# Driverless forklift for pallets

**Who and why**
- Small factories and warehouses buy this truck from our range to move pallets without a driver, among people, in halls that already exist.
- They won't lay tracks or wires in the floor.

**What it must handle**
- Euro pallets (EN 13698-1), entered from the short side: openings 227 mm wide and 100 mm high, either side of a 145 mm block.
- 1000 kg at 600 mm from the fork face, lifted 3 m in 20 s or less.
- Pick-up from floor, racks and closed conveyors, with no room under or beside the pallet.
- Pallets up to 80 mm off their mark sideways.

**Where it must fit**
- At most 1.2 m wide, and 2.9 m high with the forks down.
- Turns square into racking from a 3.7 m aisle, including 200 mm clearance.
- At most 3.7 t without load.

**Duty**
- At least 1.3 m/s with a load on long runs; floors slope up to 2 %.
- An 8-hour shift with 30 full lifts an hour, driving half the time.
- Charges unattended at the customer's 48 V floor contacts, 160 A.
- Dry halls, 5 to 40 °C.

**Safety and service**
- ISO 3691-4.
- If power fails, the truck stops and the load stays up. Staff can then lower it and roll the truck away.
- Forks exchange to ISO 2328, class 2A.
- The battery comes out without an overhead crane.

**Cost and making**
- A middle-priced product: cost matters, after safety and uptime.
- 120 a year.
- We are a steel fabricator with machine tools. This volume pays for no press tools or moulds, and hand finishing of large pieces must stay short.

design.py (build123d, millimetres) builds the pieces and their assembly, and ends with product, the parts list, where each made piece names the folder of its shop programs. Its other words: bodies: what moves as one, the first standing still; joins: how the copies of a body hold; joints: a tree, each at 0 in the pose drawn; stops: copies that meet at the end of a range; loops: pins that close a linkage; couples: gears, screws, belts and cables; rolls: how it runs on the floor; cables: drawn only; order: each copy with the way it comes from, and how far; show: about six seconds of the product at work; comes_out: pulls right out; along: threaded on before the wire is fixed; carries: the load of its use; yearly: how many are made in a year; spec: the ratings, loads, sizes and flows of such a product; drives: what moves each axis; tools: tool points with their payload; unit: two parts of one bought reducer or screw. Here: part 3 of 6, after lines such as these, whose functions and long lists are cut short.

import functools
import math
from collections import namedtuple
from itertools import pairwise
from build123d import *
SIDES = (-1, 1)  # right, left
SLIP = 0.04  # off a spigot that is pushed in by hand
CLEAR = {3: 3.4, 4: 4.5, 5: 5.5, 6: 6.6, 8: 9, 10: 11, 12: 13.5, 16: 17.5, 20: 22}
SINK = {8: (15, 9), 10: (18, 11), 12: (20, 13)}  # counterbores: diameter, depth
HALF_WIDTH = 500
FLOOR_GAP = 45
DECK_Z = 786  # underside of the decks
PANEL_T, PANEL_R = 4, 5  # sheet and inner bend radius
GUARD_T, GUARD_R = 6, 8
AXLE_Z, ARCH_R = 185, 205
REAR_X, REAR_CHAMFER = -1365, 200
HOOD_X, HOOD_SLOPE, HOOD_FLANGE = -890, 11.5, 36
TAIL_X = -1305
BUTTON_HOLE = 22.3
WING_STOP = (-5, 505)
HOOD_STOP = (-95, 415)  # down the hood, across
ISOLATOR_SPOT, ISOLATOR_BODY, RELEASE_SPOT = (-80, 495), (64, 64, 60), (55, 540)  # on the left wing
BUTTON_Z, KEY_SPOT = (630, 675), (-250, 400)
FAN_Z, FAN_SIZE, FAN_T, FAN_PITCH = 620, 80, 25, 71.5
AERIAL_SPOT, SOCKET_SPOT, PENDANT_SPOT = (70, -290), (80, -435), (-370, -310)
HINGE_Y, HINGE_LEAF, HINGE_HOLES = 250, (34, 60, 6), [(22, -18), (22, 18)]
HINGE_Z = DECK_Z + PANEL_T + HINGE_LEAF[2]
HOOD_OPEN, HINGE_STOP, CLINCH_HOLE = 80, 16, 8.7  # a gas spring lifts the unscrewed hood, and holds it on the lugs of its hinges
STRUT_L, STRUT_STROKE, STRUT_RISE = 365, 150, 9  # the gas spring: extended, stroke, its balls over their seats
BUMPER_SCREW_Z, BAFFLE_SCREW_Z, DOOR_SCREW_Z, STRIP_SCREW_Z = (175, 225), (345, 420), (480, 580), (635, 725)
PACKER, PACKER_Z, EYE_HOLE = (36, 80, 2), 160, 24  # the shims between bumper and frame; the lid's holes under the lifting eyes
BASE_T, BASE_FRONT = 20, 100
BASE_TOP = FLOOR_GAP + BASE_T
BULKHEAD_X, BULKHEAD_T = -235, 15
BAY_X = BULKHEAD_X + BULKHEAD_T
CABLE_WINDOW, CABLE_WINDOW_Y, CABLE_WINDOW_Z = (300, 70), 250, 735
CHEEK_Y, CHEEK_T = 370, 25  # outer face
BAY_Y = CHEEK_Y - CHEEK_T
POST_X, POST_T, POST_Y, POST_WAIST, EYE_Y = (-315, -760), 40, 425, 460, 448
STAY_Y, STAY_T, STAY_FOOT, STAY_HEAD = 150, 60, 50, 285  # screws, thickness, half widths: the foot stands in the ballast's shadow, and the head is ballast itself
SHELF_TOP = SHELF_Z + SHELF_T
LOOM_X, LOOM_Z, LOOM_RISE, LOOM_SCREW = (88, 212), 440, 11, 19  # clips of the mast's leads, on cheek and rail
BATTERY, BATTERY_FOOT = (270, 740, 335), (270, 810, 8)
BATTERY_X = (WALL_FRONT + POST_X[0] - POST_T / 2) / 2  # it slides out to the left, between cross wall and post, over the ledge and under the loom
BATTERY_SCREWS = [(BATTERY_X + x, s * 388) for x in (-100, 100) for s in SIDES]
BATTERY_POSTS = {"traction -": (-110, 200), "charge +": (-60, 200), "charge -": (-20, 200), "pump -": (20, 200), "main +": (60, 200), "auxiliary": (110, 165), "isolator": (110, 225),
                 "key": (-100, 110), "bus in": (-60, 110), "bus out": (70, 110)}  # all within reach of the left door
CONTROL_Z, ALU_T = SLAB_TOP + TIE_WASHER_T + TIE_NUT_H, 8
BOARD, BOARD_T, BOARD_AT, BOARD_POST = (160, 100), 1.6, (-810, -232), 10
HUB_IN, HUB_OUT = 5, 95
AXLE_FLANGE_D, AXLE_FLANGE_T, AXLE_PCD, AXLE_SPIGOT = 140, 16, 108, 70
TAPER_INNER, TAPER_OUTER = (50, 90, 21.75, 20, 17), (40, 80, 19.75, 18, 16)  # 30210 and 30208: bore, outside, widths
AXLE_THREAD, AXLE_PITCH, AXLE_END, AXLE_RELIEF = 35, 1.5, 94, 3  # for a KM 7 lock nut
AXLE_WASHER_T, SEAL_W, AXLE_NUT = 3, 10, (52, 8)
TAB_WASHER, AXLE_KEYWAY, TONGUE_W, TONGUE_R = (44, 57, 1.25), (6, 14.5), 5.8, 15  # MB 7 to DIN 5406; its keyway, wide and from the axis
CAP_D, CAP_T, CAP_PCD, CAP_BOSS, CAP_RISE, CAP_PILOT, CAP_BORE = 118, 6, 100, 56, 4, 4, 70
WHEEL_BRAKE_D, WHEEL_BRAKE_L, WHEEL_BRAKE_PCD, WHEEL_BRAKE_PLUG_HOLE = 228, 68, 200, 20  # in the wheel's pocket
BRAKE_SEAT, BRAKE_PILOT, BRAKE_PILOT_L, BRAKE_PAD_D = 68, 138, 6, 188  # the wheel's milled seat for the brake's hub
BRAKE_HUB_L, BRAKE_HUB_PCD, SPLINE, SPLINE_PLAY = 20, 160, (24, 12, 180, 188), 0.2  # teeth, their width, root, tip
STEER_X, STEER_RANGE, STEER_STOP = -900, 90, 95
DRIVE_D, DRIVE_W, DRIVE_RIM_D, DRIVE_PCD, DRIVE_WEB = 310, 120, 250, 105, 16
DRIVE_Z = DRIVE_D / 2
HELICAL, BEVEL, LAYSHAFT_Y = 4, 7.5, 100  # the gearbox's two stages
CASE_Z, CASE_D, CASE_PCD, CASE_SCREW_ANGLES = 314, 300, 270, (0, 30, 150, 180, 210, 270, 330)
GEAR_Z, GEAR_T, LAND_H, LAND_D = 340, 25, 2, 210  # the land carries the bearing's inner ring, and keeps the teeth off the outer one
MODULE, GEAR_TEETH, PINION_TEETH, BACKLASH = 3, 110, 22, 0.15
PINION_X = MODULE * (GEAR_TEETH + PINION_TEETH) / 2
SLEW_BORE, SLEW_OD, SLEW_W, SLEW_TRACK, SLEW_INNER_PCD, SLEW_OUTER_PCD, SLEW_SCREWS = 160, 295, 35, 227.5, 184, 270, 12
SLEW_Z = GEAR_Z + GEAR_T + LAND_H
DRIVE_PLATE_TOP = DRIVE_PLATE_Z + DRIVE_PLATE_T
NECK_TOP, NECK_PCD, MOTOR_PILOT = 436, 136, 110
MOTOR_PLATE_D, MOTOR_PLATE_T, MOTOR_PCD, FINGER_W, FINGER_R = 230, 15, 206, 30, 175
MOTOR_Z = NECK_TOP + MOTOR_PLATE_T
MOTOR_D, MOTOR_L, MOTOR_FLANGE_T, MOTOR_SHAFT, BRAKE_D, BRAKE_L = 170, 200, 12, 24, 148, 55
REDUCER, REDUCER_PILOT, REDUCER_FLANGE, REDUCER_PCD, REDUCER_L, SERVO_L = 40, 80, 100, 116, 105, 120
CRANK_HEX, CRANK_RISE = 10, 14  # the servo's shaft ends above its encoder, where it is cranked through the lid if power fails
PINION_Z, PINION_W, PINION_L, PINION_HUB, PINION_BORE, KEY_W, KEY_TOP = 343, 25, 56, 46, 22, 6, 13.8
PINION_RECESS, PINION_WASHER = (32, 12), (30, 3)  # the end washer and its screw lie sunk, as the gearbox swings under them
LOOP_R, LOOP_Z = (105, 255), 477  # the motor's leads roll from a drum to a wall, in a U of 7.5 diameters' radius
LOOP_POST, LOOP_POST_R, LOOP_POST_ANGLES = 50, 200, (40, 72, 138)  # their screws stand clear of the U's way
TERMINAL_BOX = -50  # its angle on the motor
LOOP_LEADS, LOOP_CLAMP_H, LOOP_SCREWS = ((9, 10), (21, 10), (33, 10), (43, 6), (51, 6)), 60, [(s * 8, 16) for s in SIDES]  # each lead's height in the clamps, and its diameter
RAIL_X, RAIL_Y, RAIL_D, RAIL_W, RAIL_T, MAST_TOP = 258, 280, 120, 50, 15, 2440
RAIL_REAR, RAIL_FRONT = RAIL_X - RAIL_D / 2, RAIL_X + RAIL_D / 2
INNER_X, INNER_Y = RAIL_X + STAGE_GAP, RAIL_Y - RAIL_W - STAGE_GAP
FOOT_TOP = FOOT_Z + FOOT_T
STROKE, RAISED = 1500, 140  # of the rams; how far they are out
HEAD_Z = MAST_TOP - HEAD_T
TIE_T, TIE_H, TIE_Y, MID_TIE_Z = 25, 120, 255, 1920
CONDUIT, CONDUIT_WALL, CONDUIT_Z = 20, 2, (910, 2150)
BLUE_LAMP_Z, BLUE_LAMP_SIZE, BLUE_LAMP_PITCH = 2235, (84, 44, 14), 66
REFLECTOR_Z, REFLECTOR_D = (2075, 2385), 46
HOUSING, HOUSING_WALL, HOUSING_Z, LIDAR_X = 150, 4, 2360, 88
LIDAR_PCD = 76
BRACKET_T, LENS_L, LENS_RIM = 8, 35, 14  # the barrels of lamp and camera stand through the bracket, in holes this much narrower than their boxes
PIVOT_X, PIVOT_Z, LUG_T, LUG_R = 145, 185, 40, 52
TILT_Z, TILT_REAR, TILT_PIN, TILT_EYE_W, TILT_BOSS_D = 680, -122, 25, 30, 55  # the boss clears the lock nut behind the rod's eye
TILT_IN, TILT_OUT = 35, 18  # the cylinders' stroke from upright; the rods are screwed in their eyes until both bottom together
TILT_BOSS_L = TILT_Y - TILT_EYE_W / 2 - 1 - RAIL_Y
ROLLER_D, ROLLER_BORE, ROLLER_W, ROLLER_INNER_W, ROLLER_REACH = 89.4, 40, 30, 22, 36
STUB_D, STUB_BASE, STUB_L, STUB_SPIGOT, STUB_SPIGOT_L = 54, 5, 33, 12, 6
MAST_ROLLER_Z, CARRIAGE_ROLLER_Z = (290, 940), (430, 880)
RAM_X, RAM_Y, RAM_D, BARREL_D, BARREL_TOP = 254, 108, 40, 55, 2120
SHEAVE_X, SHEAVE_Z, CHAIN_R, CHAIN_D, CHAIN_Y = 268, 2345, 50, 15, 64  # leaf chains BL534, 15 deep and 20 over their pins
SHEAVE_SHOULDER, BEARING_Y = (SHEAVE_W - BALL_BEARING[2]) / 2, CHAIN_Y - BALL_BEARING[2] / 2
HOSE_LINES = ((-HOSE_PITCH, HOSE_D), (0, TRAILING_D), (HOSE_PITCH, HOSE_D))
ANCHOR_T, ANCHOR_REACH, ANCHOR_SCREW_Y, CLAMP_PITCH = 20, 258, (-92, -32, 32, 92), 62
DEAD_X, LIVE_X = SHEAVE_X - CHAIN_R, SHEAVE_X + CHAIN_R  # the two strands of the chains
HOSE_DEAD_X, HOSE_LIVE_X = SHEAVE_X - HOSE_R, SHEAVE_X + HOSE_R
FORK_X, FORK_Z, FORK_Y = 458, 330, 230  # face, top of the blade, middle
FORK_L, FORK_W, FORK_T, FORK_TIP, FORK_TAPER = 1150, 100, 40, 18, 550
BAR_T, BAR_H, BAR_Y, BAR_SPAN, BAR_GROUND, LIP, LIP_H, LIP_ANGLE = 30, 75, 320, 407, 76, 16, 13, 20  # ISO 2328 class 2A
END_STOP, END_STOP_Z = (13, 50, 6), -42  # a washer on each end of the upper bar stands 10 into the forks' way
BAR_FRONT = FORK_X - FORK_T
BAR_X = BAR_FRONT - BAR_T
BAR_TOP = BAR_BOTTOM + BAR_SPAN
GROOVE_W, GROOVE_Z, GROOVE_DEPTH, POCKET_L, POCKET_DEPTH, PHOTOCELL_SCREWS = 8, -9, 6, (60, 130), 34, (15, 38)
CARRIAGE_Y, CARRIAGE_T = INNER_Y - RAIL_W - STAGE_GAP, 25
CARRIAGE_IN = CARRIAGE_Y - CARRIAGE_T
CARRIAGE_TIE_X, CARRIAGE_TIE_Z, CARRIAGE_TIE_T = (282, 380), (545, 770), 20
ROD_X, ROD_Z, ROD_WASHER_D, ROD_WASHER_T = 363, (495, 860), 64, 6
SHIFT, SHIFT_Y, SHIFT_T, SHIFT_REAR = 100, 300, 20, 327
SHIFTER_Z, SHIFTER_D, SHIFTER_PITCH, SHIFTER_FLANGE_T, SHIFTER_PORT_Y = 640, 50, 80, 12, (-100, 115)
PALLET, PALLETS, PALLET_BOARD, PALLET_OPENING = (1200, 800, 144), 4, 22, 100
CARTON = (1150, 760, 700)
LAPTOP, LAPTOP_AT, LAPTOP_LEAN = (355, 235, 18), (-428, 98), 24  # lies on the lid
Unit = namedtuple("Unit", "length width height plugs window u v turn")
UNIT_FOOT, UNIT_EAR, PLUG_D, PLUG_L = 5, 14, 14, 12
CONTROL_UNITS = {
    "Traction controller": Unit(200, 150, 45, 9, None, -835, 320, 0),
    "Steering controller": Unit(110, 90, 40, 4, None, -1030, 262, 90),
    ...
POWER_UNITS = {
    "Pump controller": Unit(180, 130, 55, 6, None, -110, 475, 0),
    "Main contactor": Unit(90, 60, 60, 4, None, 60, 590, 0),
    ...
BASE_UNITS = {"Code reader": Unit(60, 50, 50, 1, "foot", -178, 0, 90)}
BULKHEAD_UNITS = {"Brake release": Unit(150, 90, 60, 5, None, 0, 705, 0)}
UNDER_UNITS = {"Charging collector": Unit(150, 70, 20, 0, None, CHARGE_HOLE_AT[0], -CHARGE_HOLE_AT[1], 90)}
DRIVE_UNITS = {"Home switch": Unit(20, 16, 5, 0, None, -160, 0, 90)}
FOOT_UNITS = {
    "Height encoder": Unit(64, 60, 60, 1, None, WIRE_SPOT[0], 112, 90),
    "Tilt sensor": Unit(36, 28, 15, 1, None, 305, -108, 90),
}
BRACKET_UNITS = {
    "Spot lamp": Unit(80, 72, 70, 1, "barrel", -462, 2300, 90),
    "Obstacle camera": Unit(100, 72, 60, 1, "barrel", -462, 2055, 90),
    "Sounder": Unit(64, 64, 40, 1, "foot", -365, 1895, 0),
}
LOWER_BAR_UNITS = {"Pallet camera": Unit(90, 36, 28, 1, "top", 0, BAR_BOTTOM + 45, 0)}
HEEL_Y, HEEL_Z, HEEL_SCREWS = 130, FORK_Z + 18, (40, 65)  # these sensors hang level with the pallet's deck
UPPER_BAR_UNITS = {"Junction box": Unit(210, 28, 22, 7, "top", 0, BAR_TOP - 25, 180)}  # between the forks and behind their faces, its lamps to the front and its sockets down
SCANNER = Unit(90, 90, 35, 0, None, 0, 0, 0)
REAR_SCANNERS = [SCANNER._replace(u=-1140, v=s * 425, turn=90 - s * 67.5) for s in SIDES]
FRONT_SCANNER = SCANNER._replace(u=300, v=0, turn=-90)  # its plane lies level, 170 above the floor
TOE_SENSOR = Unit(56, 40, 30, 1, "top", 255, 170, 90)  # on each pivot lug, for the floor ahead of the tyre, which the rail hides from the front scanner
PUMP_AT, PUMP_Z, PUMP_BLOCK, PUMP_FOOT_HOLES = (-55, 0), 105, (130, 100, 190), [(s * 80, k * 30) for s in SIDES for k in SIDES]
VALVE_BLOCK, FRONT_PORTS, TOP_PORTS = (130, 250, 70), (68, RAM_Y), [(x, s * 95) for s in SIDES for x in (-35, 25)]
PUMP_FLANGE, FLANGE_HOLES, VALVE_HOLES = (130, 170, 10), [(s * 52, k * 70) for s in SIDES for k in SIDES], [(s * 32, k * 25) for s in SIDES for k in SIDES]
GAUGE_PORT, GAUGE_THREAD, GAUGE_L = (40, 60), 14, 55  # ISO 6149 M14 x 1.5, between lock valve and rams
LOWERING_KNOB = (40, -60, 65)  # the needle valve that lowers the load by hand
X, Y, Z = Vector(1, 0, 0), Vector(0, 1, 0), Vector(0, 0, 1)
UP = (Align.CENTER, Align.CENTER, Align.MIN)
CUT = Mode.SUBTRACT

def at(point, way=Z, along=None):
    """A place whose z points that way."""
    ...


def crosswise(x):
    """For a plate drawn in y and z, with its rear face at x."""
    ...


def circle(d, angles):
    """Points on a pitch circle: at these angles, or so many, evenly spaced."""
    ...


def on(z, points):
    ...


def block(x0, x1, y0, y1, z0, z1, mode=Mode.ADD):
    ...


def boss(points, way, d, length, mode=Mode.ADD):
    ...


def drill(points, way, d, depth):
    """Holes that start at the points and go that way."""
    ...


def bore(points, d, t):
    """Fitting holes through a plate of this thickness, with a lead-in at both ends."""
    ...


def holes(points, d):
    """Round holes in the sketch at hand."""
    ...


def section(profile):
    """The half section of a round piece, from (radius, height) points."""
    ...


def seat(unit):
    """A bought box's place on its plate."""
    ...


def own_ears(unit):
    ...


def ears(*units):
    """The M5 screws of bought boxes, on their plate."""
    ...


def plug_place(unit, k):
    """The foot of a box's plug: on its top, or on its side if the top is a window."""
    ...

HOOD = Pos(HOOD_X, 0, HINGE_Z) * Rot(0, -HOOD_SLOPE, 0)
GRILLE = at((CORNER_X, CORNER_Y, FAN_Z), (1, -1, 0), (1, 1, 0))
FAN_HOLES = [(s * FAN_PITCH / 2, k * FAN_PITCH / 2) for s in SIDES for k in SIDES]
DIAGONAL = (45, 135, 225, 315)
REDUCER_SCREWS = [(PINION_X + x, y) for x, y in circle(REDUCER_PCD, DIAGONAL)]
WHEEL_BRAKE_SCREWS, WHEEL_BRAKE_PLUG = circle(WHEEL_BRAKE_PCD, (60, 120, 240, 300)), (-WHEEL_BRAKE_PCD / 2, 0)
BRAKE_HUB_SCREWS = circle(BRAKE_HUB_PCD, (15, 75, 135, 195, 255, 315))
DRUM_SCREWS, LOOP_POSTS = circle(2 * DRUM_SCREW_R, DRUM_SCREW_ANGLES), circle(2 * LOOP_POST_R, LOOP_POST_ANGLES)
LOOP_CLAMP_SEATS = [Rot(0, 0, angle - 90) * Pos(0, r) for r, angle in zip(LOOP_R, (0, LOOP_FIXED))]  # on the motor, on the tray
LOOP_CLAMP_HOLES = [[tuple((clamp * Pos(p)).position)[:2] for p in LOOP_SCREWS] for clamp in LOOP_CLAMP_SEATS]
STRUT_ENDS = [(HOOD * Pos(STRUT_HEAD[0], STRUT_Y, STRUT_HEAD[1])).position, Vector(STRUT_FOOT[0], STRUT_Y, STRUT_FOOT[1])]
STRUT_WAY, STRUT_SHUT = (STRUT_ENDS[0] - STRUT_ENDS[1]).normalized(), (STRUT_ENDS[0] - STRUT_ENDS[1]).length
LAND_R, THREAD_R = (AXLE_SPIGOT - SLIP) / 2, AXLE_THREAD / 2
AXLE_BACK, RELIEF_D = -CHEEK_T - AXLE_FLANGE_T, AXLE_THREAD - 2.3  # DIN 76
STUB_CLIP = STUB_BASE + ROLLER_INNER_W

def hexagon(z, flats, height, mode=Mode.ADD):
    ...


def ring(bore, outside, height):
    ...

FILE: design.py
def make_loop_post():
    with BuildPart() as post:
        hexagon(0, 10, LOOP_POST)
        boss([(0, 0, 0)], -Z, 6, 10)
        drill([(0, 0, LOOP_POST)], -Z, 6, 14)
    return post.part


def make_eye_bolt():
    with BuildPart() as eye:
        Cone(20, 16, 14, align=UP)
        boss([(0, 0, 0)], -Z, 20, 30)
        with Locations(at((0, 0, 35), Y, Z)):
            Torus(28, 8.1)
        block(-20, 20, -20, 20, -2, 0, CUT)
        boss([(0, 0, 0)], -Z, 20, 30)
    return eye.part


def make_packer():
    width, height, t = PACKER
    with BuildPart() as packer:
        with BuildSketch():
            Rectangle(height, width, align=(Align.MIN, Align.CENTER))
            with Locations((height, 0)):
                SlotCenterToCenter(2 * (PACKER_Z + height - BUMPER_SCREW_Z[0]), CLEAR[8], mode=CUT)
        extrude(amount=t)
    return packer.part


def make_strut_stud():
    with BuildPart() as stud:
        hexagon(0, 8, 3)
        boss([(0, 0, 0)], Z, 4.4, STRUT_RISE)
        boss([(0, 0, 0)], -Z, 6, 10)
        with Locations((0, 0, STRUT_RISE)):
            Sphere(4)
    return stud.part


def ball_socket():
    """An end of the gas spring, with its shank along +x."""
    boss([(0, 0, STRUT_RISE - 2.4)], Z, 13, 8)
    boss([(5, 0, STRUT_RISE)], X, 8, 11)
    with Locations((0, 0, STRUT_RISE)):
        Sphere(4.1, mode=CUT)


def make_strut_tube():
    with BuildPart() as tube:
        boss([(16, 0, STRUT_RISE)], X, 15, 180)
        fillet(tube.edges().filter_by(GeomType.CIRCLE), 1.5)
        drill([(22, 0, STRUT_RISE)], X, 6.2, 180)
        ball_socket()
    return tube.part


def make_strut_rod():
    with BuildPart() as rod:
        boss([(16, 0, STRUT_RISE)], X, 6, 175)
        ball_socket()
    return rod.part


def raceway(size, z):
    bore, outside = size[:2]
    return outside / 2 - 0.21 * (outside - bore) + 0.27 * z


def make_cup(size):
    _, outside, _, _, width = size
    with BuildPart() as cup:
        revolve(section([(raceway(size, 0), 0), (outside / 2 - 1, 0), (outside / 2, 1), (outside / 2, width), (raceway(size, width), width)]), Axis.Z)
    return cup.part


def make_cone(size):
    """The inner ring with its rollers and cage."""
    bore, outside, total, width, cup = size
    front, rib = total - width, bore / 2 + 0.22 * (outside - bore)
    with BuildPart() as cone:
        revolve(section([(bore / 2, front), (raceway(size, front) - 0.03, front), (raceway(size, cup) - 0.03, cup), (rib, total - 2), (rib, total), (bore / 2 + 1, total), (bore / 2, total - 1)]), Axis.Z)
    return cone.part


def make_hub_seal():
    r, big = AXLE_SPIGOT / 2, TAPER_INNER[1] / 2
    with BuildPart() as seal:
        revolve(section([(r + 1.5, 0), (big, 0), (big, SEAL_W), (big - 2.5, SEAL_W), (big - 2.5, 2.5), (r + 3.5, 2.5), (r + 3.5, 8.5), (r + 1.2, 8.5), (r - 0.02, 7)]), Axis.Z)
    return seal.part


def make_axle_nut():
    d, height = AXLE_NUT
    with BuildPart() as nut:
        add(ring(AXLE_THREAD, d, height))
        with PolarLocations(d / 2, 4):
            Box(4, 5, height, align=UP, mode=CUT)
    return nut.part


def tongued_ring(outside, t):
    """Its tongue stands in the axle's keyway."""
    with BuildPart() as washer:
        add(ring(AXLE_THREAD + 0.2, outside, t))
        block(TONGUE_R, THREAD_R + 1, -TONGUE_W / 2, TONGUE_W / 2, 0, t)
    return washer.part


def make_tab_washer():
    """One tab is bent up into a slot of the nut."""
    (body, tabs_d, t), slot = TAB_WASHER, AXLE_NUT[0] / 2 - 1.5
    with BuildPart() as washer:
        add(tongued_ring(body, t))
        with PolarLocations(body / 2 - 1, 14, 24, 336):
            Box((tabs_d - body) / 2 + 1, 4.6, t, align=(Align.MIN, Align.CENTER, Align.MIN))
        block(body / 2 - 1, slot + t, -2.3, 2.3, 0, t)
        block(slot, slot + t, -2.3, 2.3, 0, t + 4)
    return washer.part


def race(bore, track, outside, z0, z1, ridge, outer):
    """One ring of a rolling bearing; the row of rollers is a ridge on the inner one."""
    middle, r = (z0 + z1) / 2, track / 2 + (0.04 if outer else 0)
    edge = (outside if outer else bore) / 2
    return section([(edge, z0), (r, z0), (r, middle - ridge), (r + ridge, middle), (r, middle + ridge), (r, z1), (edge, z1)])


def make_roller_core():
    with BuildPart() as core:
        revolve(race(ROLLER_BORE, 58, ROLLER_D, STUB_BASE, STUB_CLIP, 6, False), Axis.Z)
    return core.part


def make_roller():
    with BuildPart() as roller:
        with Locations((0, 0, ROLLER_REACH - ROLLER_W)):
            Cylinder(ROLLER_D / 2, ROLLER_W, align=UP)
        chamfer(roller.edges().filter_by(GeomType.CIRCLE), 3)
        revolve(race(ROLLER_BORE, 58, 0, STUB_BASE, STUB_CLIP, 6, True), Axis.Z, mode=CUT)
        drill([(0, 0, STUB_CLIP)], Z, 58.08, ROLLER_W)
    return roller.part


def make_slew_ring(outer):
    with BuildPart() as part:
        revolve(race(SLEW_BORE, SLEW_TRACK, SLEW_OD - SLIP, 0, SLEW_W, 10, outer), Axis.Z)
        if outer:
            drill(on(0, circle(SLEW_OUTER_PCD, SLEW_SCREWS)), Z, CLEAR[10], SLEW_W)
            drill(on(0, circle(SLEW_OUTER_PCD, SLEW_SCREWS)), Z, *SINK[10])
        else:
            drill(on(SLEW_W, circle(SLEW_INNER_PCD, SLEW_SCREWS)), -Z, CLEAR[10], SLEW_W)
            drill(on(SLEW_W, circle(SLEW_INNER_PCD, SLEW_SCREWS)), -Z, *SINK[10])
    return part.part


# ---------------------------------------------------------------- bought: wheels, drive and steering
def make_tyre(d, rim, width):
    with BuildPart() as tyre:
        with BuildSketch(Plane.XZ) as half:
            Polygon((rim / 2, 0), (rim / 2 + 6, 0), (d / 2, 4), (d / 2, width - 4), (rim / 2 + 6, width), (rim / 2, width), align=None)
            fillet(half.vertices().group_by(Axis.X)[-1], 12)
        revolve(axis=Axis.Z)
    return tyre.part


WHEEL_DISC_Z, WHEEL_BRAKE_PLUG_END = (54, 62), (*WHEEL_BRAKE_PLUG, -CHEEK_T - 5)


def make_wheel_brake():
    """Centring flange, magnet with its springs, armature and end plate."""
    r, (low, high) = WHEEL_BRAKE_D / 2, WHEEL_DISC_Z
    with BuildPart() as brake:
        revolve(section([(AXLE_SPIGOT / 2 + SLIP, 0), (r, 0), (r, WHEEL_BRAKE_L), (96, WHEEL_BRAKE_L), (96, high), (110, high), (110, low), (96, low), (96, 44), (70, 44), (70, 3), (AXLE_SPIGOT / 2 + SLIP, 3)]), Axis.Z)
        boss([WHEEL_BRAKE_PLUG_END], Z, PLUG_D, -WHEEL_BRAKE_PLUG_END[2])
        drill(on(0, WHEEL_BRAKE_SCREWS), Z, 8, 20)
    return brake.part


def spline(play=0):
    count, width, root, tip = SPLINE
    with BuildSketch() as star:
        Circle(root / 2 + play)
        with PolarLocations(0, count):
            Rectangle(tip / 2 + play, width + play, align=(Align.MIN, Align.CENTER))
    return star.sketch


def make_wheel_brake_disc():
    low, high = WHEEL_DISC_Z
    with BuildPart() as disc:
        boss([(0, 0, low + 0.1)], Z, 216, high - low - 0.2)
        extrude(spline(SPLINE_PLAY), high, dir=Z, mode=CUT)
    return disc.part


def make_wheel_brake_hub():
    """The disc floats on its hardened splines."""
    with BuildPart() as hub:
        extrude(spline(), BRAKE_HUB_L, dir=Z)
        bore([(0, 0)], BRAKE_PILOT + SLIP, BRAKE_HUB_L)
        drill(on(0, BRAKE_HUB_SCREWS), Z, CLEAR[8], BRAKE_HUB_L)
        drill(on(0, BRAKE_HUB_SCREWS), Z, *SINK[8])
    return hub.part

def make_drive_rim():
    r, w, web = DRIVE_RIM_D / 2, DRIVE_W / 2, DRIVE_WEB / 2
    with BuildPart() as rim:
        revolve(section([(35, -web), (r - 18, -web), (r - 12, -w), (r, -w), (r, w), (r - 12, w), (r - 18, web), (35, web)]), Axis.Z)
        drill(on(-web, circle(DRIVE_PCD, 6)), Z, CLEAR[12], DRIVE_WEB)
    return rim.part


MESH_Z, MESH_W = CASE_Z + 4, 18  # the helical stage
SOCKET_Z = (395, 430)  # the input shaft's socket for the motor


def make_gearbox_case():
    with BuildPart() as case:
        boss([(0, 0, CASE_Z)], Z, CASE_D, GEAR_Z - CASE_Z)
        boss([(0, LAYSHAFT_Y, CASE_Z)], Z, 180, GEAR_Z - CASE_Z)
        boss([(0, 0, GEAR_Z)], Z, SLEW_BORE - SLIP, NECK_TOP - GEAR_Z)
        boss([(0, 0, NECK_TOP)], Z, MOTOR_PILOT - SLIP, 5)
        block(-100, 100, 66, 152, DRIVE_Z, CASE_Z)
        boss([(0, 66, DRIVE_Z)], Y, 200, 86)
        boss([(0, 28, DRIVE_Z)], Y, 110, 38)
        drill([(0, LAYSHAFT_Y, MESH_Z)], Z, 164, MESH_W)
        drill([(0, 0, MESH_Z)], Z, 44, MESH_W)
        drill([(0, 0, MESH_Z)], Z, 36.1, NECK_TOP)
        drill([(0, LAYSHAFT_Y, MESH_Z)], -Z, 30.1, 110)
        drill([(0, 86, DRIVE_Z)], Y, 176, 48)
        drill([(0, 28, DRIVE_Z)], Y, 60.1, 118)
        drill(on(CASE_Z, circle(CASE_PCD, CASE_SCREW_ANGLES)), Z, CLEAR[10], GEAR_Z - CASE_Z)
        drill(on(CASE_Z, circle(CASE_PCD, CASE_SCREW_ANGLES)), Z, *SINK[10])
        drill(on(NECK_TOP, circle(NECK_PCD, 6)), -Z, 8, 20)
    return case.part


def make_gearbox_output():
    """Wheel flange, shaft and crown wheel; z runs along the axle."""
    web = DRIVE_WEB / 2
    with BuildPart() as output:
        revolve(section([(0, -4), (34.98, -4), (34.98, web), (70, web), (70, 24), (30, 24), (30, 86.05), (40, 86.05), (40, 116), (56, 116), (58, 112), (85, 112), (85, 126), (45, 133.95), (30, 133.95), (30, 144), (0, 144)]), Axis.Z)
        drill(on(web, circle(DRIVE_PCD, 6)), Z, 12, 16)
    return output.part


def make_gearbox_layshaft():
    """Bevel pinion and helical wheel."""
    top = MESH_Z + MESH_W - 0.05
    with BuildPart() as shaft:
        revolve(section([(0, DRIVE_Z + 58), (8, DRIVE_Z + 58), (11.5, DRIVE_Z + 87), (15, DRIVE_Z + 90), (15, MESH_Z + 0.05), (79.5, MESH_Z + 0.05), (79.5, top), (0, top)]), Axis.Z)
    return shaft.part


def make_gearbox_input():
    with BuildPart() as shaft:
        boss([(0, 0, MESH_Z + 0.05)], Z, 40.4, MESH_W - 0.1)
        boss([(0, 0, MESH_Z + 1)], Z, 36, SOCKET_Z[1] - MESH_Z - 1)
        drill([(0, 0, SOCKET_Z[0] - 2)], Z, MOTOR_SHAFT, 50)
        block(0, 15.3, -4, 4, SOCKET_Z[0] - 2, SOCKET_Z[1], CUT)  # DIN 6885
    return shaft.part


MOTOR_BOX = Rot(0, 0, TERMINAL_BOX)
MOTOR_STUDS = [(MOTOR_BOX * Pos(110, y, MOTOR_L - 60)).position for y in (-20, 0, 20)]
LOOP_LUG_Z, BRAKE_PLUG_Z, RELEASE_SCREWS = LOOP_Z - MOTOR_Z, 30, circle(104, (90, 270))
LOOP_LUG_HOLES, DRUM_HOLES = on(LOOP_LUG_Z, LOOP_CLAMP_HOLES[0]), on(MOTOR_FLANGE_T, DRUM_SCREWS)


def make_traction_stator():
    with BuildPart() as stator:
        boss([(0, 0, 0)], Z, MOTOR_PLATE_D, MOTOR_FLANGE_T)
        boss([(0, 0, -4)], Z, MOTOR_PILOT - SLIP, 4)
        boss([(0, 0, 0)], Z, MOTOR_D, MOTOR_L)
        with Locations((0, 0, 25)):
            with PolarLocations(MOTOR_D / 2, 16, 11.25):
                Box(16, 5, MOTOR_L - 40, align=UP)
        with Locations(MOTOR_BOX * Pos(100, 0, MOTOR_L - 60 + PLUG_L)):
            Box(50, 76, 40, align=UP)
        boss(MOTOR_STUDS, Z, 18, PLUG_L)
        block(MOTOR_D / 2 - 5, LOOP_R[0] + 24, -15, 15, MOTOR_FLANGE_T, LOOP_LUG_Z)  # for the clamp of its leads
        drill(LOOP_LUG_HOLES, -Z, 5, 14)
        drill(DRUM_HOLES, -Z, 5, MOTOR_FLANGE_T)
        drill([(0, 0, 25)], Z, 101, MOTOR_L - 50)
        drill([(0, 0, -4)], Z, 30.1, MOTOR_L + 4)
        drill(on(0, circle(MOTOR_PCD, DIAGONAL)), Z, CLEAR[10], MOTOR_FLANGE_T)
    return stator.part


def make_traction_rotor():
    with BuildPart() as rotor:
        boss([(0, 0, 25.05)], Z, 100, MOTOR_L - 50.1)
        boss([(0, 0, -6)], Z, 30, MOTOR_L + 6)
        boss([(0, 0, SOCKET_Z[0] - MOTOR_Z)], Z, MOTOR_SHAFT - SLIP, MOTOR_L)
        block(0, 15, -3.99, 3.99, SOCKET_Z[0] + 2 - MOTOR_Z, SOCKET_Z[1] - MOTOR_Z)  # key
        boss([(0, 0, MOTOR_L)], Z, 20, BRAKE_L + 20)
    return rotor.part


def make_brake():
    with BuildPart() as brake:
        boss([(0, 0, 0)], Z, BRAKE_D, BRAKE_L)
        chamfer(brake.edges().group_by(Axis.Z)[-1], 3)
        boss([(BRAKE_D / 2 - 4, 0, BRAKE_PLUG_Z)], X, PLUG_D, PLUG_L + 4)
        boss(on(BRAKE_L, RELEASE_SCREWS), Z, 13, 10)  # turned in, they draw the armature off the disc
        drill([(0, 0, 0)], Z, 118, 12)
        drill([(0, 0, 0)], Z, 34, BRAKE_L)
    return brake.part


def make_encoder(d, plug, deep=22):
    with BuildPart() as encoder:
        boss([(0, 0, 0)], Z, d, 30)
        boss([(0, 0, 16)], plug, PLUG_D, d / 2 + PLUG_L)
        drill([(0, 0, 0)], Z, 20.2, deep)
    return encoder.part


SHOULDER_Z = PINION_Z + PINION_L - DRIVE_PLATE_TOP
SHAFT_L = PINION_L - PINION_RECESS[1] - 0.5  # short of the recess, so that the washer clamps the pinion to the shoulder
KEY_Z, KEY_L, SHAFT_END = SHOULDER_Z - SHAFT_L / 2, 32, (0, 0, SHOULDER_Z - SHAFT_L)


def make_reducer_case():
    with BuildPart() as case:
        Box(REDUCER_FLANGE, REDUCER_FLANGE, MOTOR_FLANGE_T, align=UP)
        boss([(0, 0, 0)], Z, 90, REDUCER_L)
        boss([(0, 0, 0)], -Z, REDUCER_PILOT - SLIP, 5)
        drill([(0, 0, 20)], Z, 70, 40)
        drill([(0, 0, -5)], Z, 30.1, REDUCER_L + 5)
        drill(on(0, circle(REDUCER_PCD, DIAGONAL)), Z, CLEAR[8], MOTOR_FLANGE_T)
    return case.part


def make_key():
    with BuildPart() as key:
        with BuildSketch(Plane.YZ.offset(PINION_BORE / 2 - 3.5)):
            with Locations((0, KEY_Z)):
                SlotOverall(KEY_L, KEY_W, rotation=90)
        extrude(amount=KEY_W)
    return key.part


def make_reducer_output():
    with BuildPart() as output:
        boss([(0, 0, 20.05)], Z, 69, 39.9)
        boss([(0, 0, SHOULDER_Z)], Z, 30, 21 - SHOULDER_Z)
        boss([(0, 0, SHOULDER_Z)], -Z, PINION_BORE - 0.02, SHAFT_L)
        drill([SHAFT_END], Z, 8, 20)  # DIN 332 D
        add(make_key(), mode=CUT)
    return output.part


def make_steering_stator():
    with BuildPart() as stator:
        Box(80, 80, SERVO_L, align=UP)
        chamfer(stator.edges().filter_by(Axis.Z), 14)
        boss([(0, 0, SERVO_L - 20)], Y, 18, 40 + PLUG_L)
        drill([(0, 0, 15)], Z, 45, SERVO_L - 35)
        drill([(0, 0, 0)], Z, 16.1, SERVO_L)
    return stator.part


def make_steering_rotor():
    """With the gearbox's sun shaft."""
    with BuildPart() as rotor:
        boss([(0, 0, 15.05)], Z, 44, SERVO_L - 35.1)
        boss([(0, 0, 60.5 - REDUCER_L)], Z, 16, REDUCER_L + SERVO_L - 42)
        hexagon(SERVO_L, CRANK_HEX, 30 + CRANK_RISE)  # through the encoder
    return rotor.part


# ---------------------------------------------------------------- bought: hydraulics
RAM_COLLAR, GLAND_L, BARREL_L, LIFT_PORT = 40, 60, BARREL_TOP - FOOT_TOP, (-45, 0, 30)
RAM_LOW = BARREL_L - GLAND_L - RAM_COLLAR - STROKE
TILT_NECK, TILT_BARREL_L, TILT_FLOOR, TILT_PISTON, TILT_PORTS = 29, 235, 98, 40, (102, 187)


def make_lift_barrel():
    with BuildPart() as barrel:
        boss([(0, 0, 0)], Z, BARREL_D, BARREL_L)
        boss([LIFT_PORT], X, 26, 30)  # hose-burst valve, G3/8
        drill([(0, 0, 25)], Z, 30, RAM_LOW)
        drill([(0, 0, RAM_LOW)], Z, 46, STROKE + RAM_COLLAR)
        drill([(0, 0, BARREL_L)], -Z, RAM_D + 0.1, GLAND_L)
        drill([(0, 0, 0)], Z, 12, 22)
    return barrel.part


def make_lift_ram():
    low, top = RAM_LOW + RAISED, HEAD_Z - FOOT_TOP
    with BuildPart() as ram:
        boss([(0, 0, low)], Z, RAM_D, top - low)
        boss([(0, 0, low)], Z, 45.9, RAM_COLLAR)
        drill([(0, 0, top)], -Z, 12, 26)
    return ram.part


def eye(x, way):
    boss([(x, -TILT_EYE_W / 2, 0)], Y, 50, TILT_EYE_W)
    block(*sorted((x, x + way * (TILT_NECK + 1))), -TILT_EYE_W / 2, TILT_EYE_W / 2, -20, 20)
    drill([(x, -TILT_EYE_W / 2, 0)], Y, TILT_PIN + 0.05, TILT_EYE_W)


def make_tilt_barrel():
    with BuildPart() as barrel:
        boss([(TILT_NECK, 0, 0)], X, 60, TILT_BARREL_L)
        boss([(x, 0, 0) for x in TILT_PORTS], -Z, 24, 40)  # G3/8
        drill([(TILT_FLOOR, 0, 0)], X, 50, TILT_IN + TILT_PISTON + TILT_OUT)
        drill([(TILT_FLOOR, 0, 0)], X, 30.1, TILT_BARREL_L)
        eye(0, 1)
    return barrel.part


def make_tilt_rod():
    """The origin is in its eye."""
    length = RAIL_X - TILT_REAR - TILT_FLOOR - TILT_IN
    with BuildPart() as rod:
        boss([(-length, 0, 0)], X, 49.9, TILT_PISTON)
        boss([(-length, 0, 0)], X, 30, length - TILT_NECK)
        with BuildSketch(Plane.ZY.offset(TILT_NECK + 1)):  # the lock nut of the threaded eye
            RegularPolygon(41 / 2, 6, major_radius=False)
        extrude(amount=12)
        eye(0, -1)
    return rod.part


SHIFTER_BORE, SHIFTER_BOSS = 40, 35


def make_shift_barrel():
    with BuildPart() as barrel:
        boss([(0, CARRIAGE_Y, 0)], -Y, SHIFTER_D, 308)
        block(-SHIFTER_D / 2, SHIFTER_D / 2, CARRIAGE_Y, CARRIAGE_Y + SHIFTER_FLANGE_T, -52, 52)
        boss([(0, y, 0) for y in SHIFTER_PORT_Y], Z, 20, SHIFTER_BOSS)  # G1/4
        boss([(0, -125, 0)], -Z, PLUG_D, SHIFTER_BOSS)  # position sensor
        drill([(0, -SHIFT, 0)], Y, SHIFTER_BORE, 2 * SHIFT + 30)
        drill([(0, 0, 0)], Y, 20.1, SHIFT_Y)
        drill([(0, CARRIAGE_Y, s * SHIFTER_PITCH / 2) for s in SIDES], Y, CLEAR[8], SHIFTER_FLANGE_T)
    return barrel.part


def make_shift_rod():
    with BuildPart() as rod:
        boss([(0, 0, 0)], Y, SHIFTER_BORE - 0.1, 30)
        boss([(0, 0, 0)], Y, 20, SHIFT_Y)
        drill([(0, SHIFT_Y, 0)], -Y, 12, 26)
    return rod.part


VALVE_TOP, SOLENOID_L = PUMP_BLOCK[2] + VALVE_BLOCK[2], 48
PUMP_TERMINAL, VALVE_PLUG, LOCK_VALVE_PLUG = (0, -185, PUMP_Z + 100), (0, -40, VALVE_TOP + PLUG_L), (0, 26, VALVE_TOP + SOLENOID_L)
PUMP_FACES = [at((0, s * PUMP_BLOCK[1] / 2, PUMP_Z), Y * s, X) for s in SIDES]  # for the motor, for the tank


def make_pump():
    """Gear pump in its manifold, with the foot."""
    with BuildPart() as pump:
        Box(*PUMP_BLOCK, align=UP)
        block(-94, 94, -45, 45, 0, 12)
        drill(on(0, PUMP_FOOT_HOLES), Z, CLEAR[10], 12)
        drill(on(PUMP_BLOCK[2], VALVE_HOLES), -Z, 8, 24)
        drill(flange_holes(-1), Y, CLEAR[8], PUMP_BLOCK[1])
    return pump.part


def flange_holes(side):
    return [(x, side * PUMP_BLOCK[1] / 2, PUMP_Z + z) for x, z in FLANGE_HOLES]


def pump_flange(side, hole):
    with Locations(PUMP_FACES[side > 0]):
        Box(*PUMP_FLANGE, align=UP)
    drill(flange_holes(side), Y * side, hole, PUMP_FLANGE[2])


def make_pump_motor():
    with BuildPart() as motor:
        boss([(0, -PUMP_BLOCK[1] / 2, PUMP_Z)], -Y, 150, 240)
        chamfer(motor.edges().filter_by(GeomType.CIRCLE), 6)
        boss([PUMP_TERMINAL], -Z, 50, 40)
        pump_flange(-1, CLEAR[8])
    return motor.part


def make_oil_tank():
    with BuildPart() as tank:
        block(-95, 85, 130, 305, 10, 270)
        fillet(tank.edges().filter_by(Axis.Y), 15)
        boss([(0, PUMP_BLOCK[1] / 2, PUMP_Z)], Y, 150, 80)
        boss([(45, 240, 270)], Z, 40, 25)  # filler and breather
        pump_flange(1, 8)
    return tank.part


def make_valve_block():
    (length, width, height), low = VALVE_BLOCK, PUMP_BLOCK[2]
    with BuildPart() as valves:
        block(-length / 2, length / 2, -width / 2, width / 2, low, low + height)
        boss([(-length / 2, y, low + height / 2) for y in (-100, -60, 0, 60, 100)], -X, 34, SOLENOID_L)
        boss([(length / 2, y, low + height / 2) for port in FRONT_PORTS for y in (-port, port)], X, 19, PLUG_L)
        boss(on(low + height, TOP_PORTS), Z, 19, PLUG_L)
        boss([VALVE_PLUG], -Z, 24, PLUG_L)
        boss([LOCK_VALVE_PLUG], -Z, 34, SOLENOID_L)
        boss([(*LOWERING_KNOB[:2], VALVE_TOP)], Z, 16, LOWERING_KNOB[2])
        boss([(*LOWERING_KNOB[:2], VALVE_TOP + LOWERING_KNOB[2])], -Z, 40, 16)
        drill(on(low, VALVE_HOLES), Z, CLEAR[8], height)
        drill(on(low + height, [GAUGE_PORT]), -Z, GAUGE_THREAD, 15)
    return valves.part


def make_pressure_sensor():
    with BuildPart() as sensor:
        hexagon(0, 22, 10)
        boss([(0, 0, 0)], Z, 21, GAUGE_L - PLUG_L)
        boss([(0, 0, 0)], Z, 12, GAUGE_L)
        boss([(0, 0, 0)], -Z, GAUGE_THREAD, 11)
    return sensor.part


ANCHOR_STUD, ANCHOR_TOP = (-60, 30), 80


def make_chain_anchor():
    low, high = ANCHOR_STUD
    with BuildPart() as anchor:
        boss([(0, 0, low)], Z, 16, high - low)
        block(-11, 11, -11, 11, high, ANCHOR_TOP)
        boss([(0, -13, ANCHOR_TOP - 12)], Y, 6, 26)
    return anchor.part


def make_hose_clamp():
    with BuildPart() as clamp:
        Box(18, CLAMP_PITCH + 14, 24, align=UP)
        for y, d in HOSE_LINES:
            drill([(0, y, 0)], Z, d, 24)
        drill([(0, s * CLAMP_PITCH / 2, 0) for s in SIDES], Z, CLEAR[5], 24)
    return clamp.part


# ---------------------------------------------------------------- bought: electrics
@functools.cache
def make_unit(length, width, height, plugs, window):
    """A cased unit on a foot with ears, and its sockets."""
    unit = Unit(length, width, height, plugs, window, 0, 0, 0)
    with BuildPart() as box:
        with BuildSketch(Plane.XY.offset(UNIT_FOOT)):
            RectangleRounded(length, width, 4)
        extrude(amount=height)
        Box(length + 2 * UNIT_EAR, width, UNIT_FOOT, align=UP)
        drill(on(0, own_ears(unit)), Z, CLEAR[5], UNIT_FOOT)
        if plugs:
            with Locations(*[plug_place(unit, k) for k in range(plugs)]):
                Cylinder(PLUG_D / 2, PLUG_L, align=UP)
        if window == "foot":
            drill([(0, 0, 0)], Z, min(length, width) - 22, 2)
        elif window == "barrel":
            boss([(0, 0, 0)], -Z, width - 16, LENS_L)
            drill([(0, 0, -LENS_L)], Z, width - 26, 5)
        elif window == "top":
            drill([(0, 0, UNIT_FOOT + height)], -Z, width - 10, 1)
        elif width > 100:  # cooling fins
            with Locations((0, 0, UNIT_FOOT + height)):
                with GridLocations(16, width - 30, length // 16 - 1, 2):
                    Box(8, 30, 20, mode=CUT)
    return box.part


SCANNER_PLUG = (-35, -35, UNIT_FOOT + SCANNER.height + PLUG_L)


def make_safety_scanner():
    top = UNIT_FOOT + SCANNER.height
    with BuildPart() as scanner:
        add(make_unit(*SCANNER[:5]))
        revolve(section([(0, top), (32, top), (39, top + 34), (40, top + 34), (40, top + 40), (0, top + 40)]), Axis.Z)
        boss([SCANNER_PLUG], -Z, 12, PLUG_L)
    return scanner.part


def make_navigation_scanner():
    with BuildPart() as scanner:
        revolve(section([(0, -16), (8, -16), (8, 0), (50, 0), (50, 30), (44, 36), (38, 36), (38, 66), (42, 66), (42, 72), (36, 77), (0, 77)]), Axis.Z)
        drill(on(0, circle(LIDAR_PCD, DIAGONAL)), Z, 5, 12)
    return scanner.part


HEEL_PLUG = (0, 25, 19)


def make_heel_sensor():
    """With its bracket; the origin is behind its window."""
    with BuildPart() as sensor:
        block(-12, 12, -13, HEEL_SCREWS[1] + 10, 0, UNIT_FOOT)
        block(-12, 12, -13, 13, 0, 31)
        boss([HEEL_PLUG], -Y, 12, PLUG_L)
        drill([(0, 0, 31)], -Z, 14, 1)
        drill([(0, y, 0) for y in HEEL_SCREWS], Z, CLEAR[5], UNIT_FOOT)
    return sensor.part


WIRE_END_L = 14


def make_wire_end():
    with BuildPart() as end:
        boss([(0, 0, 0)], -Z, 10, WIRE_END_L)
        boss([(0, 0, 0)], Z, 5, 7)
    return end.part


def make_collector():
    unit = UNDER_UNITS["Charging collector"]
    with BuildPart() as collector:
        add(make_unit(*unit[:5]))
        boss([(s * 12, 0, 0) for s in SIDES], -Z, 18, BASE_T + 6)
        with Locations(*[(s * 40, 0, UNIT_FOOT + unit.height) for s in SIDES]):  # sprung copper shoes
            Box(45, 60, 5, align=UP)
    return collector.part


def make_battery():
    length, width, height = BATTERY
    with BuildPart() as battery:
        Box(length, width, height, align=UP)
        fillet(battery.edges().filter_by(Axis.Z), 10)
        Box(*BATTERY_FOOT, align=UP)
        drill([(x - BATTERY_X, y, 0) for x, y in BATTERY_SCREWS], Z, CLEAR[12], BATTERY_FOOT[2])
        block(-4, 4, width / 2, width / 2 + 45, BATTERY_FOOT[2] + 10, BATTERY_FOOT[2] + 60)  # the eye by which it is drawn out onto a trolley
        drill([(-4, width / 2 + 24, BATTERY_FOOT[2] + 35)], X, 24, 8)
        boss(on(height, BATTERY_POSTS.values()), Z, 26, PLUG_L)
        for s in SIDES:  # lifting lugs
            block(-30, 30, s * 60 - 4, s * 60 + 4, height, height + 45)
            drill([(0, s * 60 - 4, height + 24)], Y, 24, 8)
    return battery.part


def panel_stem():
    boss([(0, 0, 0)], -Z, 22, PANEL_T + 10)


def make_stop_button():
    with BuildPart() as button:
        boss([(0, 0, 20)], Z, 32, 17)
        fillet(button.edges().group_by(Axis.Z)[-1], 8)
        boss([(0, 0, 0)], Z, 18, 20)
        boss([(0, 0, 0)], Z, 29.5, 11)
        panel_stem()
    return button.part


def make_push_button():
    with BuildPart() as button:
        boss([(0, 0, 0)], Z, 29.5, 8)
        boss([(0, 0, 0)], Z, 22, 10)
        panel_stem()
    return button.part


def make_key_switch():
    with BuildPart() as switch:
        boss([(0, 0, 0)], Z, 30, 9)
        boss([(0, 0, 0)], Z, 19, 14)
        block(-1.2, 1.2, -11, 11, 14, 38)
        panel_stem()
    return switch.part


CONTACTS_DEEP = 43


def make_contact_block():
    """With its fixing ring, which bears on the back of the panel at z = 0."""
    with BuildPart() as contacts:
        boss([(0, 0, 0)], -Z, 29, 14)
        block(-14, 14, -15, 15, -CONTACTS_DEEP, -14)
        drill([(0, 0, 0)], -Z, 22, 12)
    return contacts.part


ISOLATOR_STUDS = [(s * 18, 0, -ISOLATOR_BODY[2] - PLUG_L) for s in SIDES]
ISOLATOR_PLUG = (0, 23, -ISOLATOR_BODY[2] - PLUG_L)


def make_isolator_handle():
    with BuildPart() as handle:
        boss([(0, 0, 0)], Z, 44, 14)
        block(-6, 6, -30, 30, 14, 34)
        drill([(-6, 20, 25)], X, 8, 12)  # for a padlock
        panel_stem()
    return handle.part


def make_isolator():
    """It bears on the back of the panel at z = 0."""
    with BuildPart() as isolator:
        Box(*ISOLATOR_BODY, align=(Align.CENTER, Align.CENTER, Align.MAX))
        fillet(isolator.edges().filter_by(Axis.Z), 8)
        boss(ISOLATOR_STUDS, Z, 22, PLUG_L)
        boss([ISOLATOR_PLUG], Z, 10, PLUG_L)
        drill([(0, 0, 0)], -Z, 22, 12)
    return isolator.part


def make_panel_nut():
    with BuildPart() as nut:
        hexagon(-4, 27, 4)
        drill([(0, 0, 0)], -Z, 22, 4)
    return nut.part


def make_aerial():
    with BuildPart() as aerial:
        revolve(section([(0, 0), (15, 0), (15, 8), (6, 16), (4, 40), (3, 150), (0, 152)]), Axis.Z)
        panel_stem()
    return aerial.part


SERVICE_PLUG = (-40, 0, 24)


def make_service_plug():
    with BuildPart() as plug:
        boss([(0, 0, 0)], Z, 48, 42)
        fillet(plug.edges().group_by(Axis.Z)[-1], 10)
        boss([SERVICE_PLUG], X, 18, 30)
        panel_stem()
    return plug.part


PENDANT = (180, 80, 42)


def make_pendant():
    with BuildPart() as pendant:
        Box(*PENDANT, align=UP)
        fillet(pendant.edges().filter_by(Axis.Z), 14)
        chamfer(pendant.edges().group_by(Axis.Z)[-1], 4)
        boss([(x, y, PENDANT[2]) for x in (-20, 15, 50) for y in (-16, 16)], Z, 18, 3)
        boss([(-58, 0, PENDANT[2])], Z, 30, 20)
        block(-10, 50, PENDANT[1] / 2, PENDANT[1] / 2 + 6, 10, 30)  # enabling switch
    return pendant.part


def make_lamp(size, pitch, screw):
    """A flat lamp, screwed on through its two ends."""
    with BuildPart() as lamp:
        with BuildSketch():
            SlotOverall(max(size[:2]), min(size[:2]))
            holes([(s * pitch / 2, 0) for s in SIDES], CLEAR[screw])
        extrude(amount=size[2])
        fillet(lamp.faces().sort_by(Axis.Z)[-1].outer_wire().edges(), 3)
    return lamp.part


def make_conduit_bush():
    inside = CONDUIT - 2 * CONDUIT_WALL
    with BuildPart() as bush:
        with BuildSketch():
            RectangleRounded(inside, inside, 1.2)
        extrude(amount=-10)
        with BuildSketch():
            RectangleRounded(CONDUIT - 1, CONDUIT - 1, 3)
        extrude(amount=2)
        Box(inside - 2, inside - 2, 30, mode=CUT)
    return bush.part


def make_edge_strip():
    """Covers the lower edge of a cable window."""
    half = CABLE_WINDOW[0] / 2 - 16
    with BuildPart() as strip:
        block(0, BULKHEAD_T, -half, half, 0, 2)
    return strip.part


def make_lid_plug():
    """Closes the hole for the steering crank."""
    with BuildPart() as stopper:
        boss([(0, 0, 0)], Z, 30, 2)
        boss([(0, 0, 0)], -Z, BUTTON_HOLE, PANEL_T + 4)
    return stopper.part


def make_loom_clip():
    with BuildPart() as clip:
        block(0, LOOM_SCREW + 7, -6, 6, 0, 4)
        boss([(0, -6, LOOM_RISE)], Y, 2 * LOOM_RISE - 0.5, 12)
        drill([(0, -6, LOOM_RISE)], Y, 16, 12)
        drill([(LOOM_SCREW, 0, 0)], Z, CLEAR[5], 4)
    return clip.part


def make_loop_clamp():
    with BuildPart() as clamp:
        block(-15, 15, -9, 24, 0, LOOP_CLAMP_H)
        for z, d in LOOP_LEADS:
            drill([(-15, 0, z)], X, d, 30)
        drill(on(0, LOOP_SCREWS), Z, CLEAR[5], LOOP_CLAMP_H)
    return clamp.part


def make_reflector():
    with BuildPart() as reflector:
        boss([(0, 0, 0)], Z, REFLECTOR_D, 5)
        boss([(0, 0, 0)], -Z, 5, 7)
    return reflector.part


def make_fan():
    with BuildPart() as fan:
        with BuildSketch():
            RectangleRounded(FAN_SIZE, FAN_SIZE, 4)
            holes([(0, 0)], FAN_SIZE - 4)
            holes(FAN_HOLES, CLEAR[4])
            Circle(17)
            with PolarLocations(27, 7):
                Rectangle(24, 3, rotation=15)
        extrude(amount=FAN_T)
    return fan.part


def make_fan_guard():
    with BuildPart() as guard:
        with BuildSketch():
            RectangleRounded(FAN_SIZE, FAN_SIZE, 4)
            for r in (36, 28, 20, 12):
                Circle(r + 2, mode=CUT)
                Circle(r - 4)
            for angle in (45, -45):
                Rectangle(FAN_SIZE, 2, rotation=angle)
            holes(FAN_HOLES, CLEAR[4])
        extrude(amount=1)
    return guard.part


def make_hinge_leaf(knuckles, stop=False):
    reach, length, t = HINGE_LEAF
    with BuildPart() as leaf:
        block(7, reach, -length / 2, length / 2, -t, 0)
        for low, high in knuckles:
            boss([(0, low, 0)], Y, 2 * t - 1, high - low)
            block(0, 8, low, high, 1.5 - t, 0)
        if stop:
            with BuildSketch(Plane.XZ):
                Polygon((0, 0), *circle(2 * HINGE_STOP, (0, 180 + HOOD_SLOPE - HOOD_OPEN)), align=None)
            extrude(amount=knuckles[0][1], both=True)
        drill(on(0, HINGE_HOLES), -Z, CLEAR[4], t)
    return leaf.part


PHOTOCELL_T = 10


def make_photocell():
    """The origin is at the fork's tip."""
    with BuildPart() as cell:
        block(-48, -4, -3.8, 3.8, 0, PHOTOCELL_T)
        drill([(-x, 0, 0) for x in PHOTOCELL_SCREWS], Z, CLEAR[3], PHOTOCELL_T)
    return cell.part


# ---------------------------------------------------------------- the load
def make_pallet():
    """EN 13698-1."""
    (length, width, height), t = PALLET, PALLET_BOARD
    runners = [(-width / 2, 100 - width / 2), (-72.5, 72.5), (width / 2 - 100, width / 2)]
    crosses = [(x - 72.5, x + 72.5) for x in (72.5 - length / 2, 0, length / 2 - 72.5)]
    with BuildPart() as pallet:
        for y in runners:
            block(-length / 2, length / 2, *y, 0, t)
            for x in crosses:
                block(*x, *y, t, PALLET_OPENING)
        for x in crosses:
            block(*x, -width / 2, width / 2, PALLET_OPENING, height - t)
        for y, wide in ((0, 145), *[(s * 163.75, 100) for s in SIDES], *[(s * 327.5, 145) for s in SIDES]):
            block(-length / 2, length / 2, y - wide / 2, y + wide / 2, height - t, height)
    return pallet.part


def make_laptop():
    length, width, height = LAPTOP
    with BuildPart() as laptop:
        Box(*LAPTOP, align=UP)
        fillet(laptop.edges().filter_by(Axis.Z), 8)
        with Locations(Pos(0, 8 - width / 2, height - 4) * Rot(LAPTOP_LEAN, 0, 0)):
            Box(length - 4, 7, width, align=UP)
    return laptop.part


def make_carton():
    with BuildPart() as carton:
        Box(*CARTON, align=UP)
        with Locations((0, 0, 7)):
            Box(*[size - 14 for size in CARTON], align=UP, mode=CUT)
    return carton.part


# ---------------------------------------------------------------- places
WHEELS = [at((0, s * CHEEK_Y, AXLE_Z), Y * s, X) for s in SIDES]
STEERING = Pos(STEER_X, 0, 0)
DRIVE_AXLE = at((STEER_X, 0, DRIVE_Z), Y, X)
MOTOR = Pos(STEER_X, 0, MOTOR_Z)
STEERING_GEAR = Pos(STEER_X + PINION_X, 0, DRIVE_PLATE_TOP)
IN_MESH = Rot(0, 0, 180 / PINION_TEETH)
PINION = Pos(STEER_X + PINION_X, 0, PINION_Z) * IN_MESH
PUMP = Pos(*PUMP_AT, BASE_TOP)
POSTS = [at((x, 0, 0), X * s, Y * s) for s in SIDES for x in POST_X]
PIVOT_PINS = [at((PIVOT_X, s * RAIL_Y, PIVOT_Z), Y * s, X) for s in SIDES]
PIVOT_NIPPLE = (X - Z).normalized()  # the grease gun reaches it from under the toe sensor
BUSHES = [at((PIVOT_X, s * BAY_Y, PIVOT_Z), Y * s, PIVOT_NIPPLE) for s in SIDES] + [at((ROD_X, s * CARRIAGE_IN, z), Y * s, X) for s in SIDES for z in ROD_Z]
TILT_PINS = [at((TILT_REAR, s * BAY_Y, TILT_Z), Y * -s) for s in SIDES] + [at((RAIL_X, s * (RAIL_Y + TILT_BOSS_L), TILT_Z), Y * s) for s in SIDES]
HEEL_SENSORS = [at((BAR_FRONT, s * HEEL_Y, HEEL_Z), X, Y) for s in SIDES]
STUBS = [at((x, s * y, z), Y * s, X) for x, y, heights in ((RAIL_X, INNER_Y, MAST_ROLLER_Z), (INNER_X, CARRIAGE_Y, CARRIAGE_ROLLER_Z)) for s in SIDES for z in heights]
SHEAVES = [at((SHEAVE_X, s * BEARING_Y, SHEAVE_Z), Y * s, X) for s in SIDES]
ANCHORS = [Pos(x, s * CHAIN_Y, z) for x, z in ((DEAD_X, MID_TIE_Z), (LIVE_X, CARRIAGE_TIE_Z[1] + CARRIAGE_TIE_T)) for s in SIDES]
CLAMPS = [Pos(HOSE_DEAD_X, 0, MID_TIE_Z), Pos(HOSE_LIVE_X, 0, CARRIAGE_TIE_Z[1] + CARRIAGE_TIE_T)]
LOOP_CLAMPS = [Pos(STEER_X, 0, LOOP_Z) * clamp for clamp in LOOP_CLAMP_SEATS]
TOE_SENSORS = [at((TOE_SENSOR.u, s * (RAIL_Y + LUG_T), TOE_SENSOR.v), Y * s, Z * -s) for s in SIDES]
END_STOPS = [at((BAR_X + BAR_T / 2, s * BAR_Y, BAR_TOP + END_STOP_Z), Y * s) for s in SIDES]
RELEASE_SWITCH = at((RELEASE_SPOT[0], HALF_WIDTH, RELEASE_SPOT[1]), Y, X)
LOOM_CLIPS = [at((x, s * y, LOOM_Z), Y * s * way, X) for x, y, way in zip(LOOM_X, (BAY_Y, RAIL_Y), SIDES) for s in SIDES]
PACKERS = [at((x, s * (HALF_WIDTH - GUARD_T), PACKER_Z), Y * -s, Z) for s in SIDES for x in POST_X] + [at((REAR_X + GUARD_T, s * STAY_Y, PACKER_Z), X, Z) for s in SIDES]
STRUT = [at(end, Y, STRUT_WAY * s) for end, s in zip(STRUT_ENDS, SIDES)]
ISOLATOR = at((ISOLATOR_SPOT[0], HALF_WIDTH, ISOLATOR_SPOT[1]), Y, X)
ROD_ENDS = [at((ROD_X, s * (SHIFT_Y + SHIFT_T), z), Y * s) for s in SIDES for z in ROD_Z]
PHOTOCELLS = [at((FORK_X + FORK_L, s * (FORK_Y - FORK_W / 2 + POCKET_DEPTH), FORK_Z + GROOVE_Z), Y * -s, X) for s in SIDES]
BLUE_LAMPS = [at((RAIL_X, s * RAIL_Y, BLUE_LAMP_Z), Y * s, X) for s in SIDES]
CONDUITS = [(RAIL_REAR - CONDUIT / 2, s * (RAIL_Y - CONDUIT / 2)) for s in SIDES]
LIDAR = Pos(LIDAR_X, 0, HOUSING_Z + HOUSING + PANEL_T)
FAN = GRILLE * Pos(0, 0, PANEL_T)
STOPS = [at((WING_STOP[0], s * HALF_WIDTH, WING_STOP[1]), Y * s, X) for s in SIDES] + [HOOD * Pos(HOOD_STOP[0], s * HOOD_STOP[1], -HINGE_LEAF[2]) for s in SIDES]
KEY_SWITCH = at((TAIL_X, *KEY_SPOT), -X, Y)
DECK_TOP = DECK_Z + PANEL_T
DECK_FITTINGS = [Pos(*spot, DECK_TOP) for spot in (AERIAL_SPOT, SOCKET_SPOT)]

LID_LEAVES = [Pos(HOOD_X, s * HINGE_Y, HINGE_Z) for s in SIDES]
HOOD_LEAVES = [HOOD * Pos(0, s * HINGE_Y, 0) * Rot(0, 0, 180) for s in SIDES]
IO_BOARD = Pos(*BOARD_AT, CONTROL_Z + ALU_T + BOARD_POST)
BRACKET_REAR = at((RAIL_FRONT - BRACKET_T, 0, 0), -X, -Y)

# Each group of bought boxes, and the face that carries it
FACES = {
    "control": (CONTROL_UNITS, Pos(0, 0, CONTROL_Z + ALU_T)),
    "power": (POWER_UNITS, crosswise(BAY_X + ALU_T)),
    "bulkhead": (BULKHEAD_UNITS, crosswise(BAY_X)),
    "base": (BASE_UNITS, Pos(0, 0, BASE_TOP)),
    "under": (UNDER_UNITS, at((0, 0, FLOOR_GAP), -Z, X)),
    "drive": (DRIVE_UNITS, Pos(STEER_X, 0, DRIVE_PLATE_TOP)),
    "foot": (FOOT_UNITS, Pos(0, 0, FOOT_TOP)),
    "bracket": (BRACKET_UNITS, BRACKET_REAR),
    "lower bar": (LOWER_BAR_UNITS, crosswise(BAR_FRONT)),
    "upper bar": (UPPER_BAR_UNITS, crosswise(BAR_FRONT)),
}
UNITS = {name: (unit, face * seat(unit)) for units, face in FACES.values() for name, unit in units.items()}
SCANNERS = [Pos(0, 0, z) * seat(unit) for z, unit in zip((BASE_TOP, BASE_TOP, SHELF_TOP), (*REAR_SCANNERS, FRONT_SCANNER))]


def heads(place, z, points, way=Z):
    """Places of screws that bear at height z of a piece."""
    return [place * at((u, v, z), way) for u, v in points]


def unit_screws(*faces):
    return [p for name in faces for p in heads(FACES[name][1], UNIT_FOOT, ears(*FACES[name][0].values()))]


HERE = Location()
# All screws, tie rods and plain nuts go in with medium thread locker, except the two that shut the hood
SCREWS = {
    "Axle screw": ("ISO4762", 12, 40, [p for w in WHEELS for p in heads(w, AXLE_BACK, circle(AXLE_PCD, 6), -Z)]),
    "Hub cap screw": ("ISO7380", 5, 16, [p for w in WHEELS for p in heads(w, HUB_OUT + CAP_T, circle(CAP_PCD, DIAGONAL))]),
    "Wheel brake screw": ("ISO4762", 8, 40, [p for w in WHEELS for p in heads(w, -CHEEK_T, WHEEL_BRAKE_SCREWS, -Z)]),
    "Brake hub screw": ("ISO4762", 8, 25, [p for w in WHEELS for p in heads(w, BRAKE_SEAT - BRAKE_HUB_L + SINK[8][1], BRAKE_HUB_SCREWS, -Z)]),
    "Slew screw": ("ISO4762", 10, 40, heads(STEERING, SLEW_Z + SINK[10][1], circle(SLEW_OUTER_PCD, SLEW_SCREWS), -Z)),
    "Ring gear screw": ("ISO4762", 10, 45, heads(STEERING, SLEW_Z + SLEW_W - SINK[10][1], circle(SLEW_INNER_PCD, SLEW_SCREWS))),
    "Gearbox screw": ("ISO4762", 10, 35, heads(STEERING, CASE_Z + SINK[10][1], circle(CASE_PCD, CASE_SCREW_ANGLES), -Z)),
    "Drive wheel screw": ("ISO4762", 12, 30, heads(DRIVE_AXLE, -DRIVE_WEB / 2, circle(DRIVE_PCD, 6), -Z)),
    "Neck screw": ("ISO4762", 8, 20, heads(STEERING, MOTOR_Z - SINK[8][1], circle(NECK_PCD, 6))),
    "Motor screw": ("ISO4762", 10, 25, heads(MOTOR, MOTOR_FLANGE_T, circle(MOTOR_PCD, DIAGONAL))),
    "Reducer screw": ("ISO4762", 8, 30, heads(STEERING, DRIVE_PLATE_TOP + MOTOR_FLANGE_T, REDUCER_SCREWS)),
    "Pinion screw": ("ISO4762", 8, 20, heads(PINION, PINION_RECESS[1] - PINION_WASHER[1], [(0, 0)], -Z)),
    "Loop clamp screw": ("ISO4762", 5, 70, [p for clamp in LOOP_CLAMPS for p in heads(clamp, LOOP_CLAMP_H, LOOP_SCREWS)]),
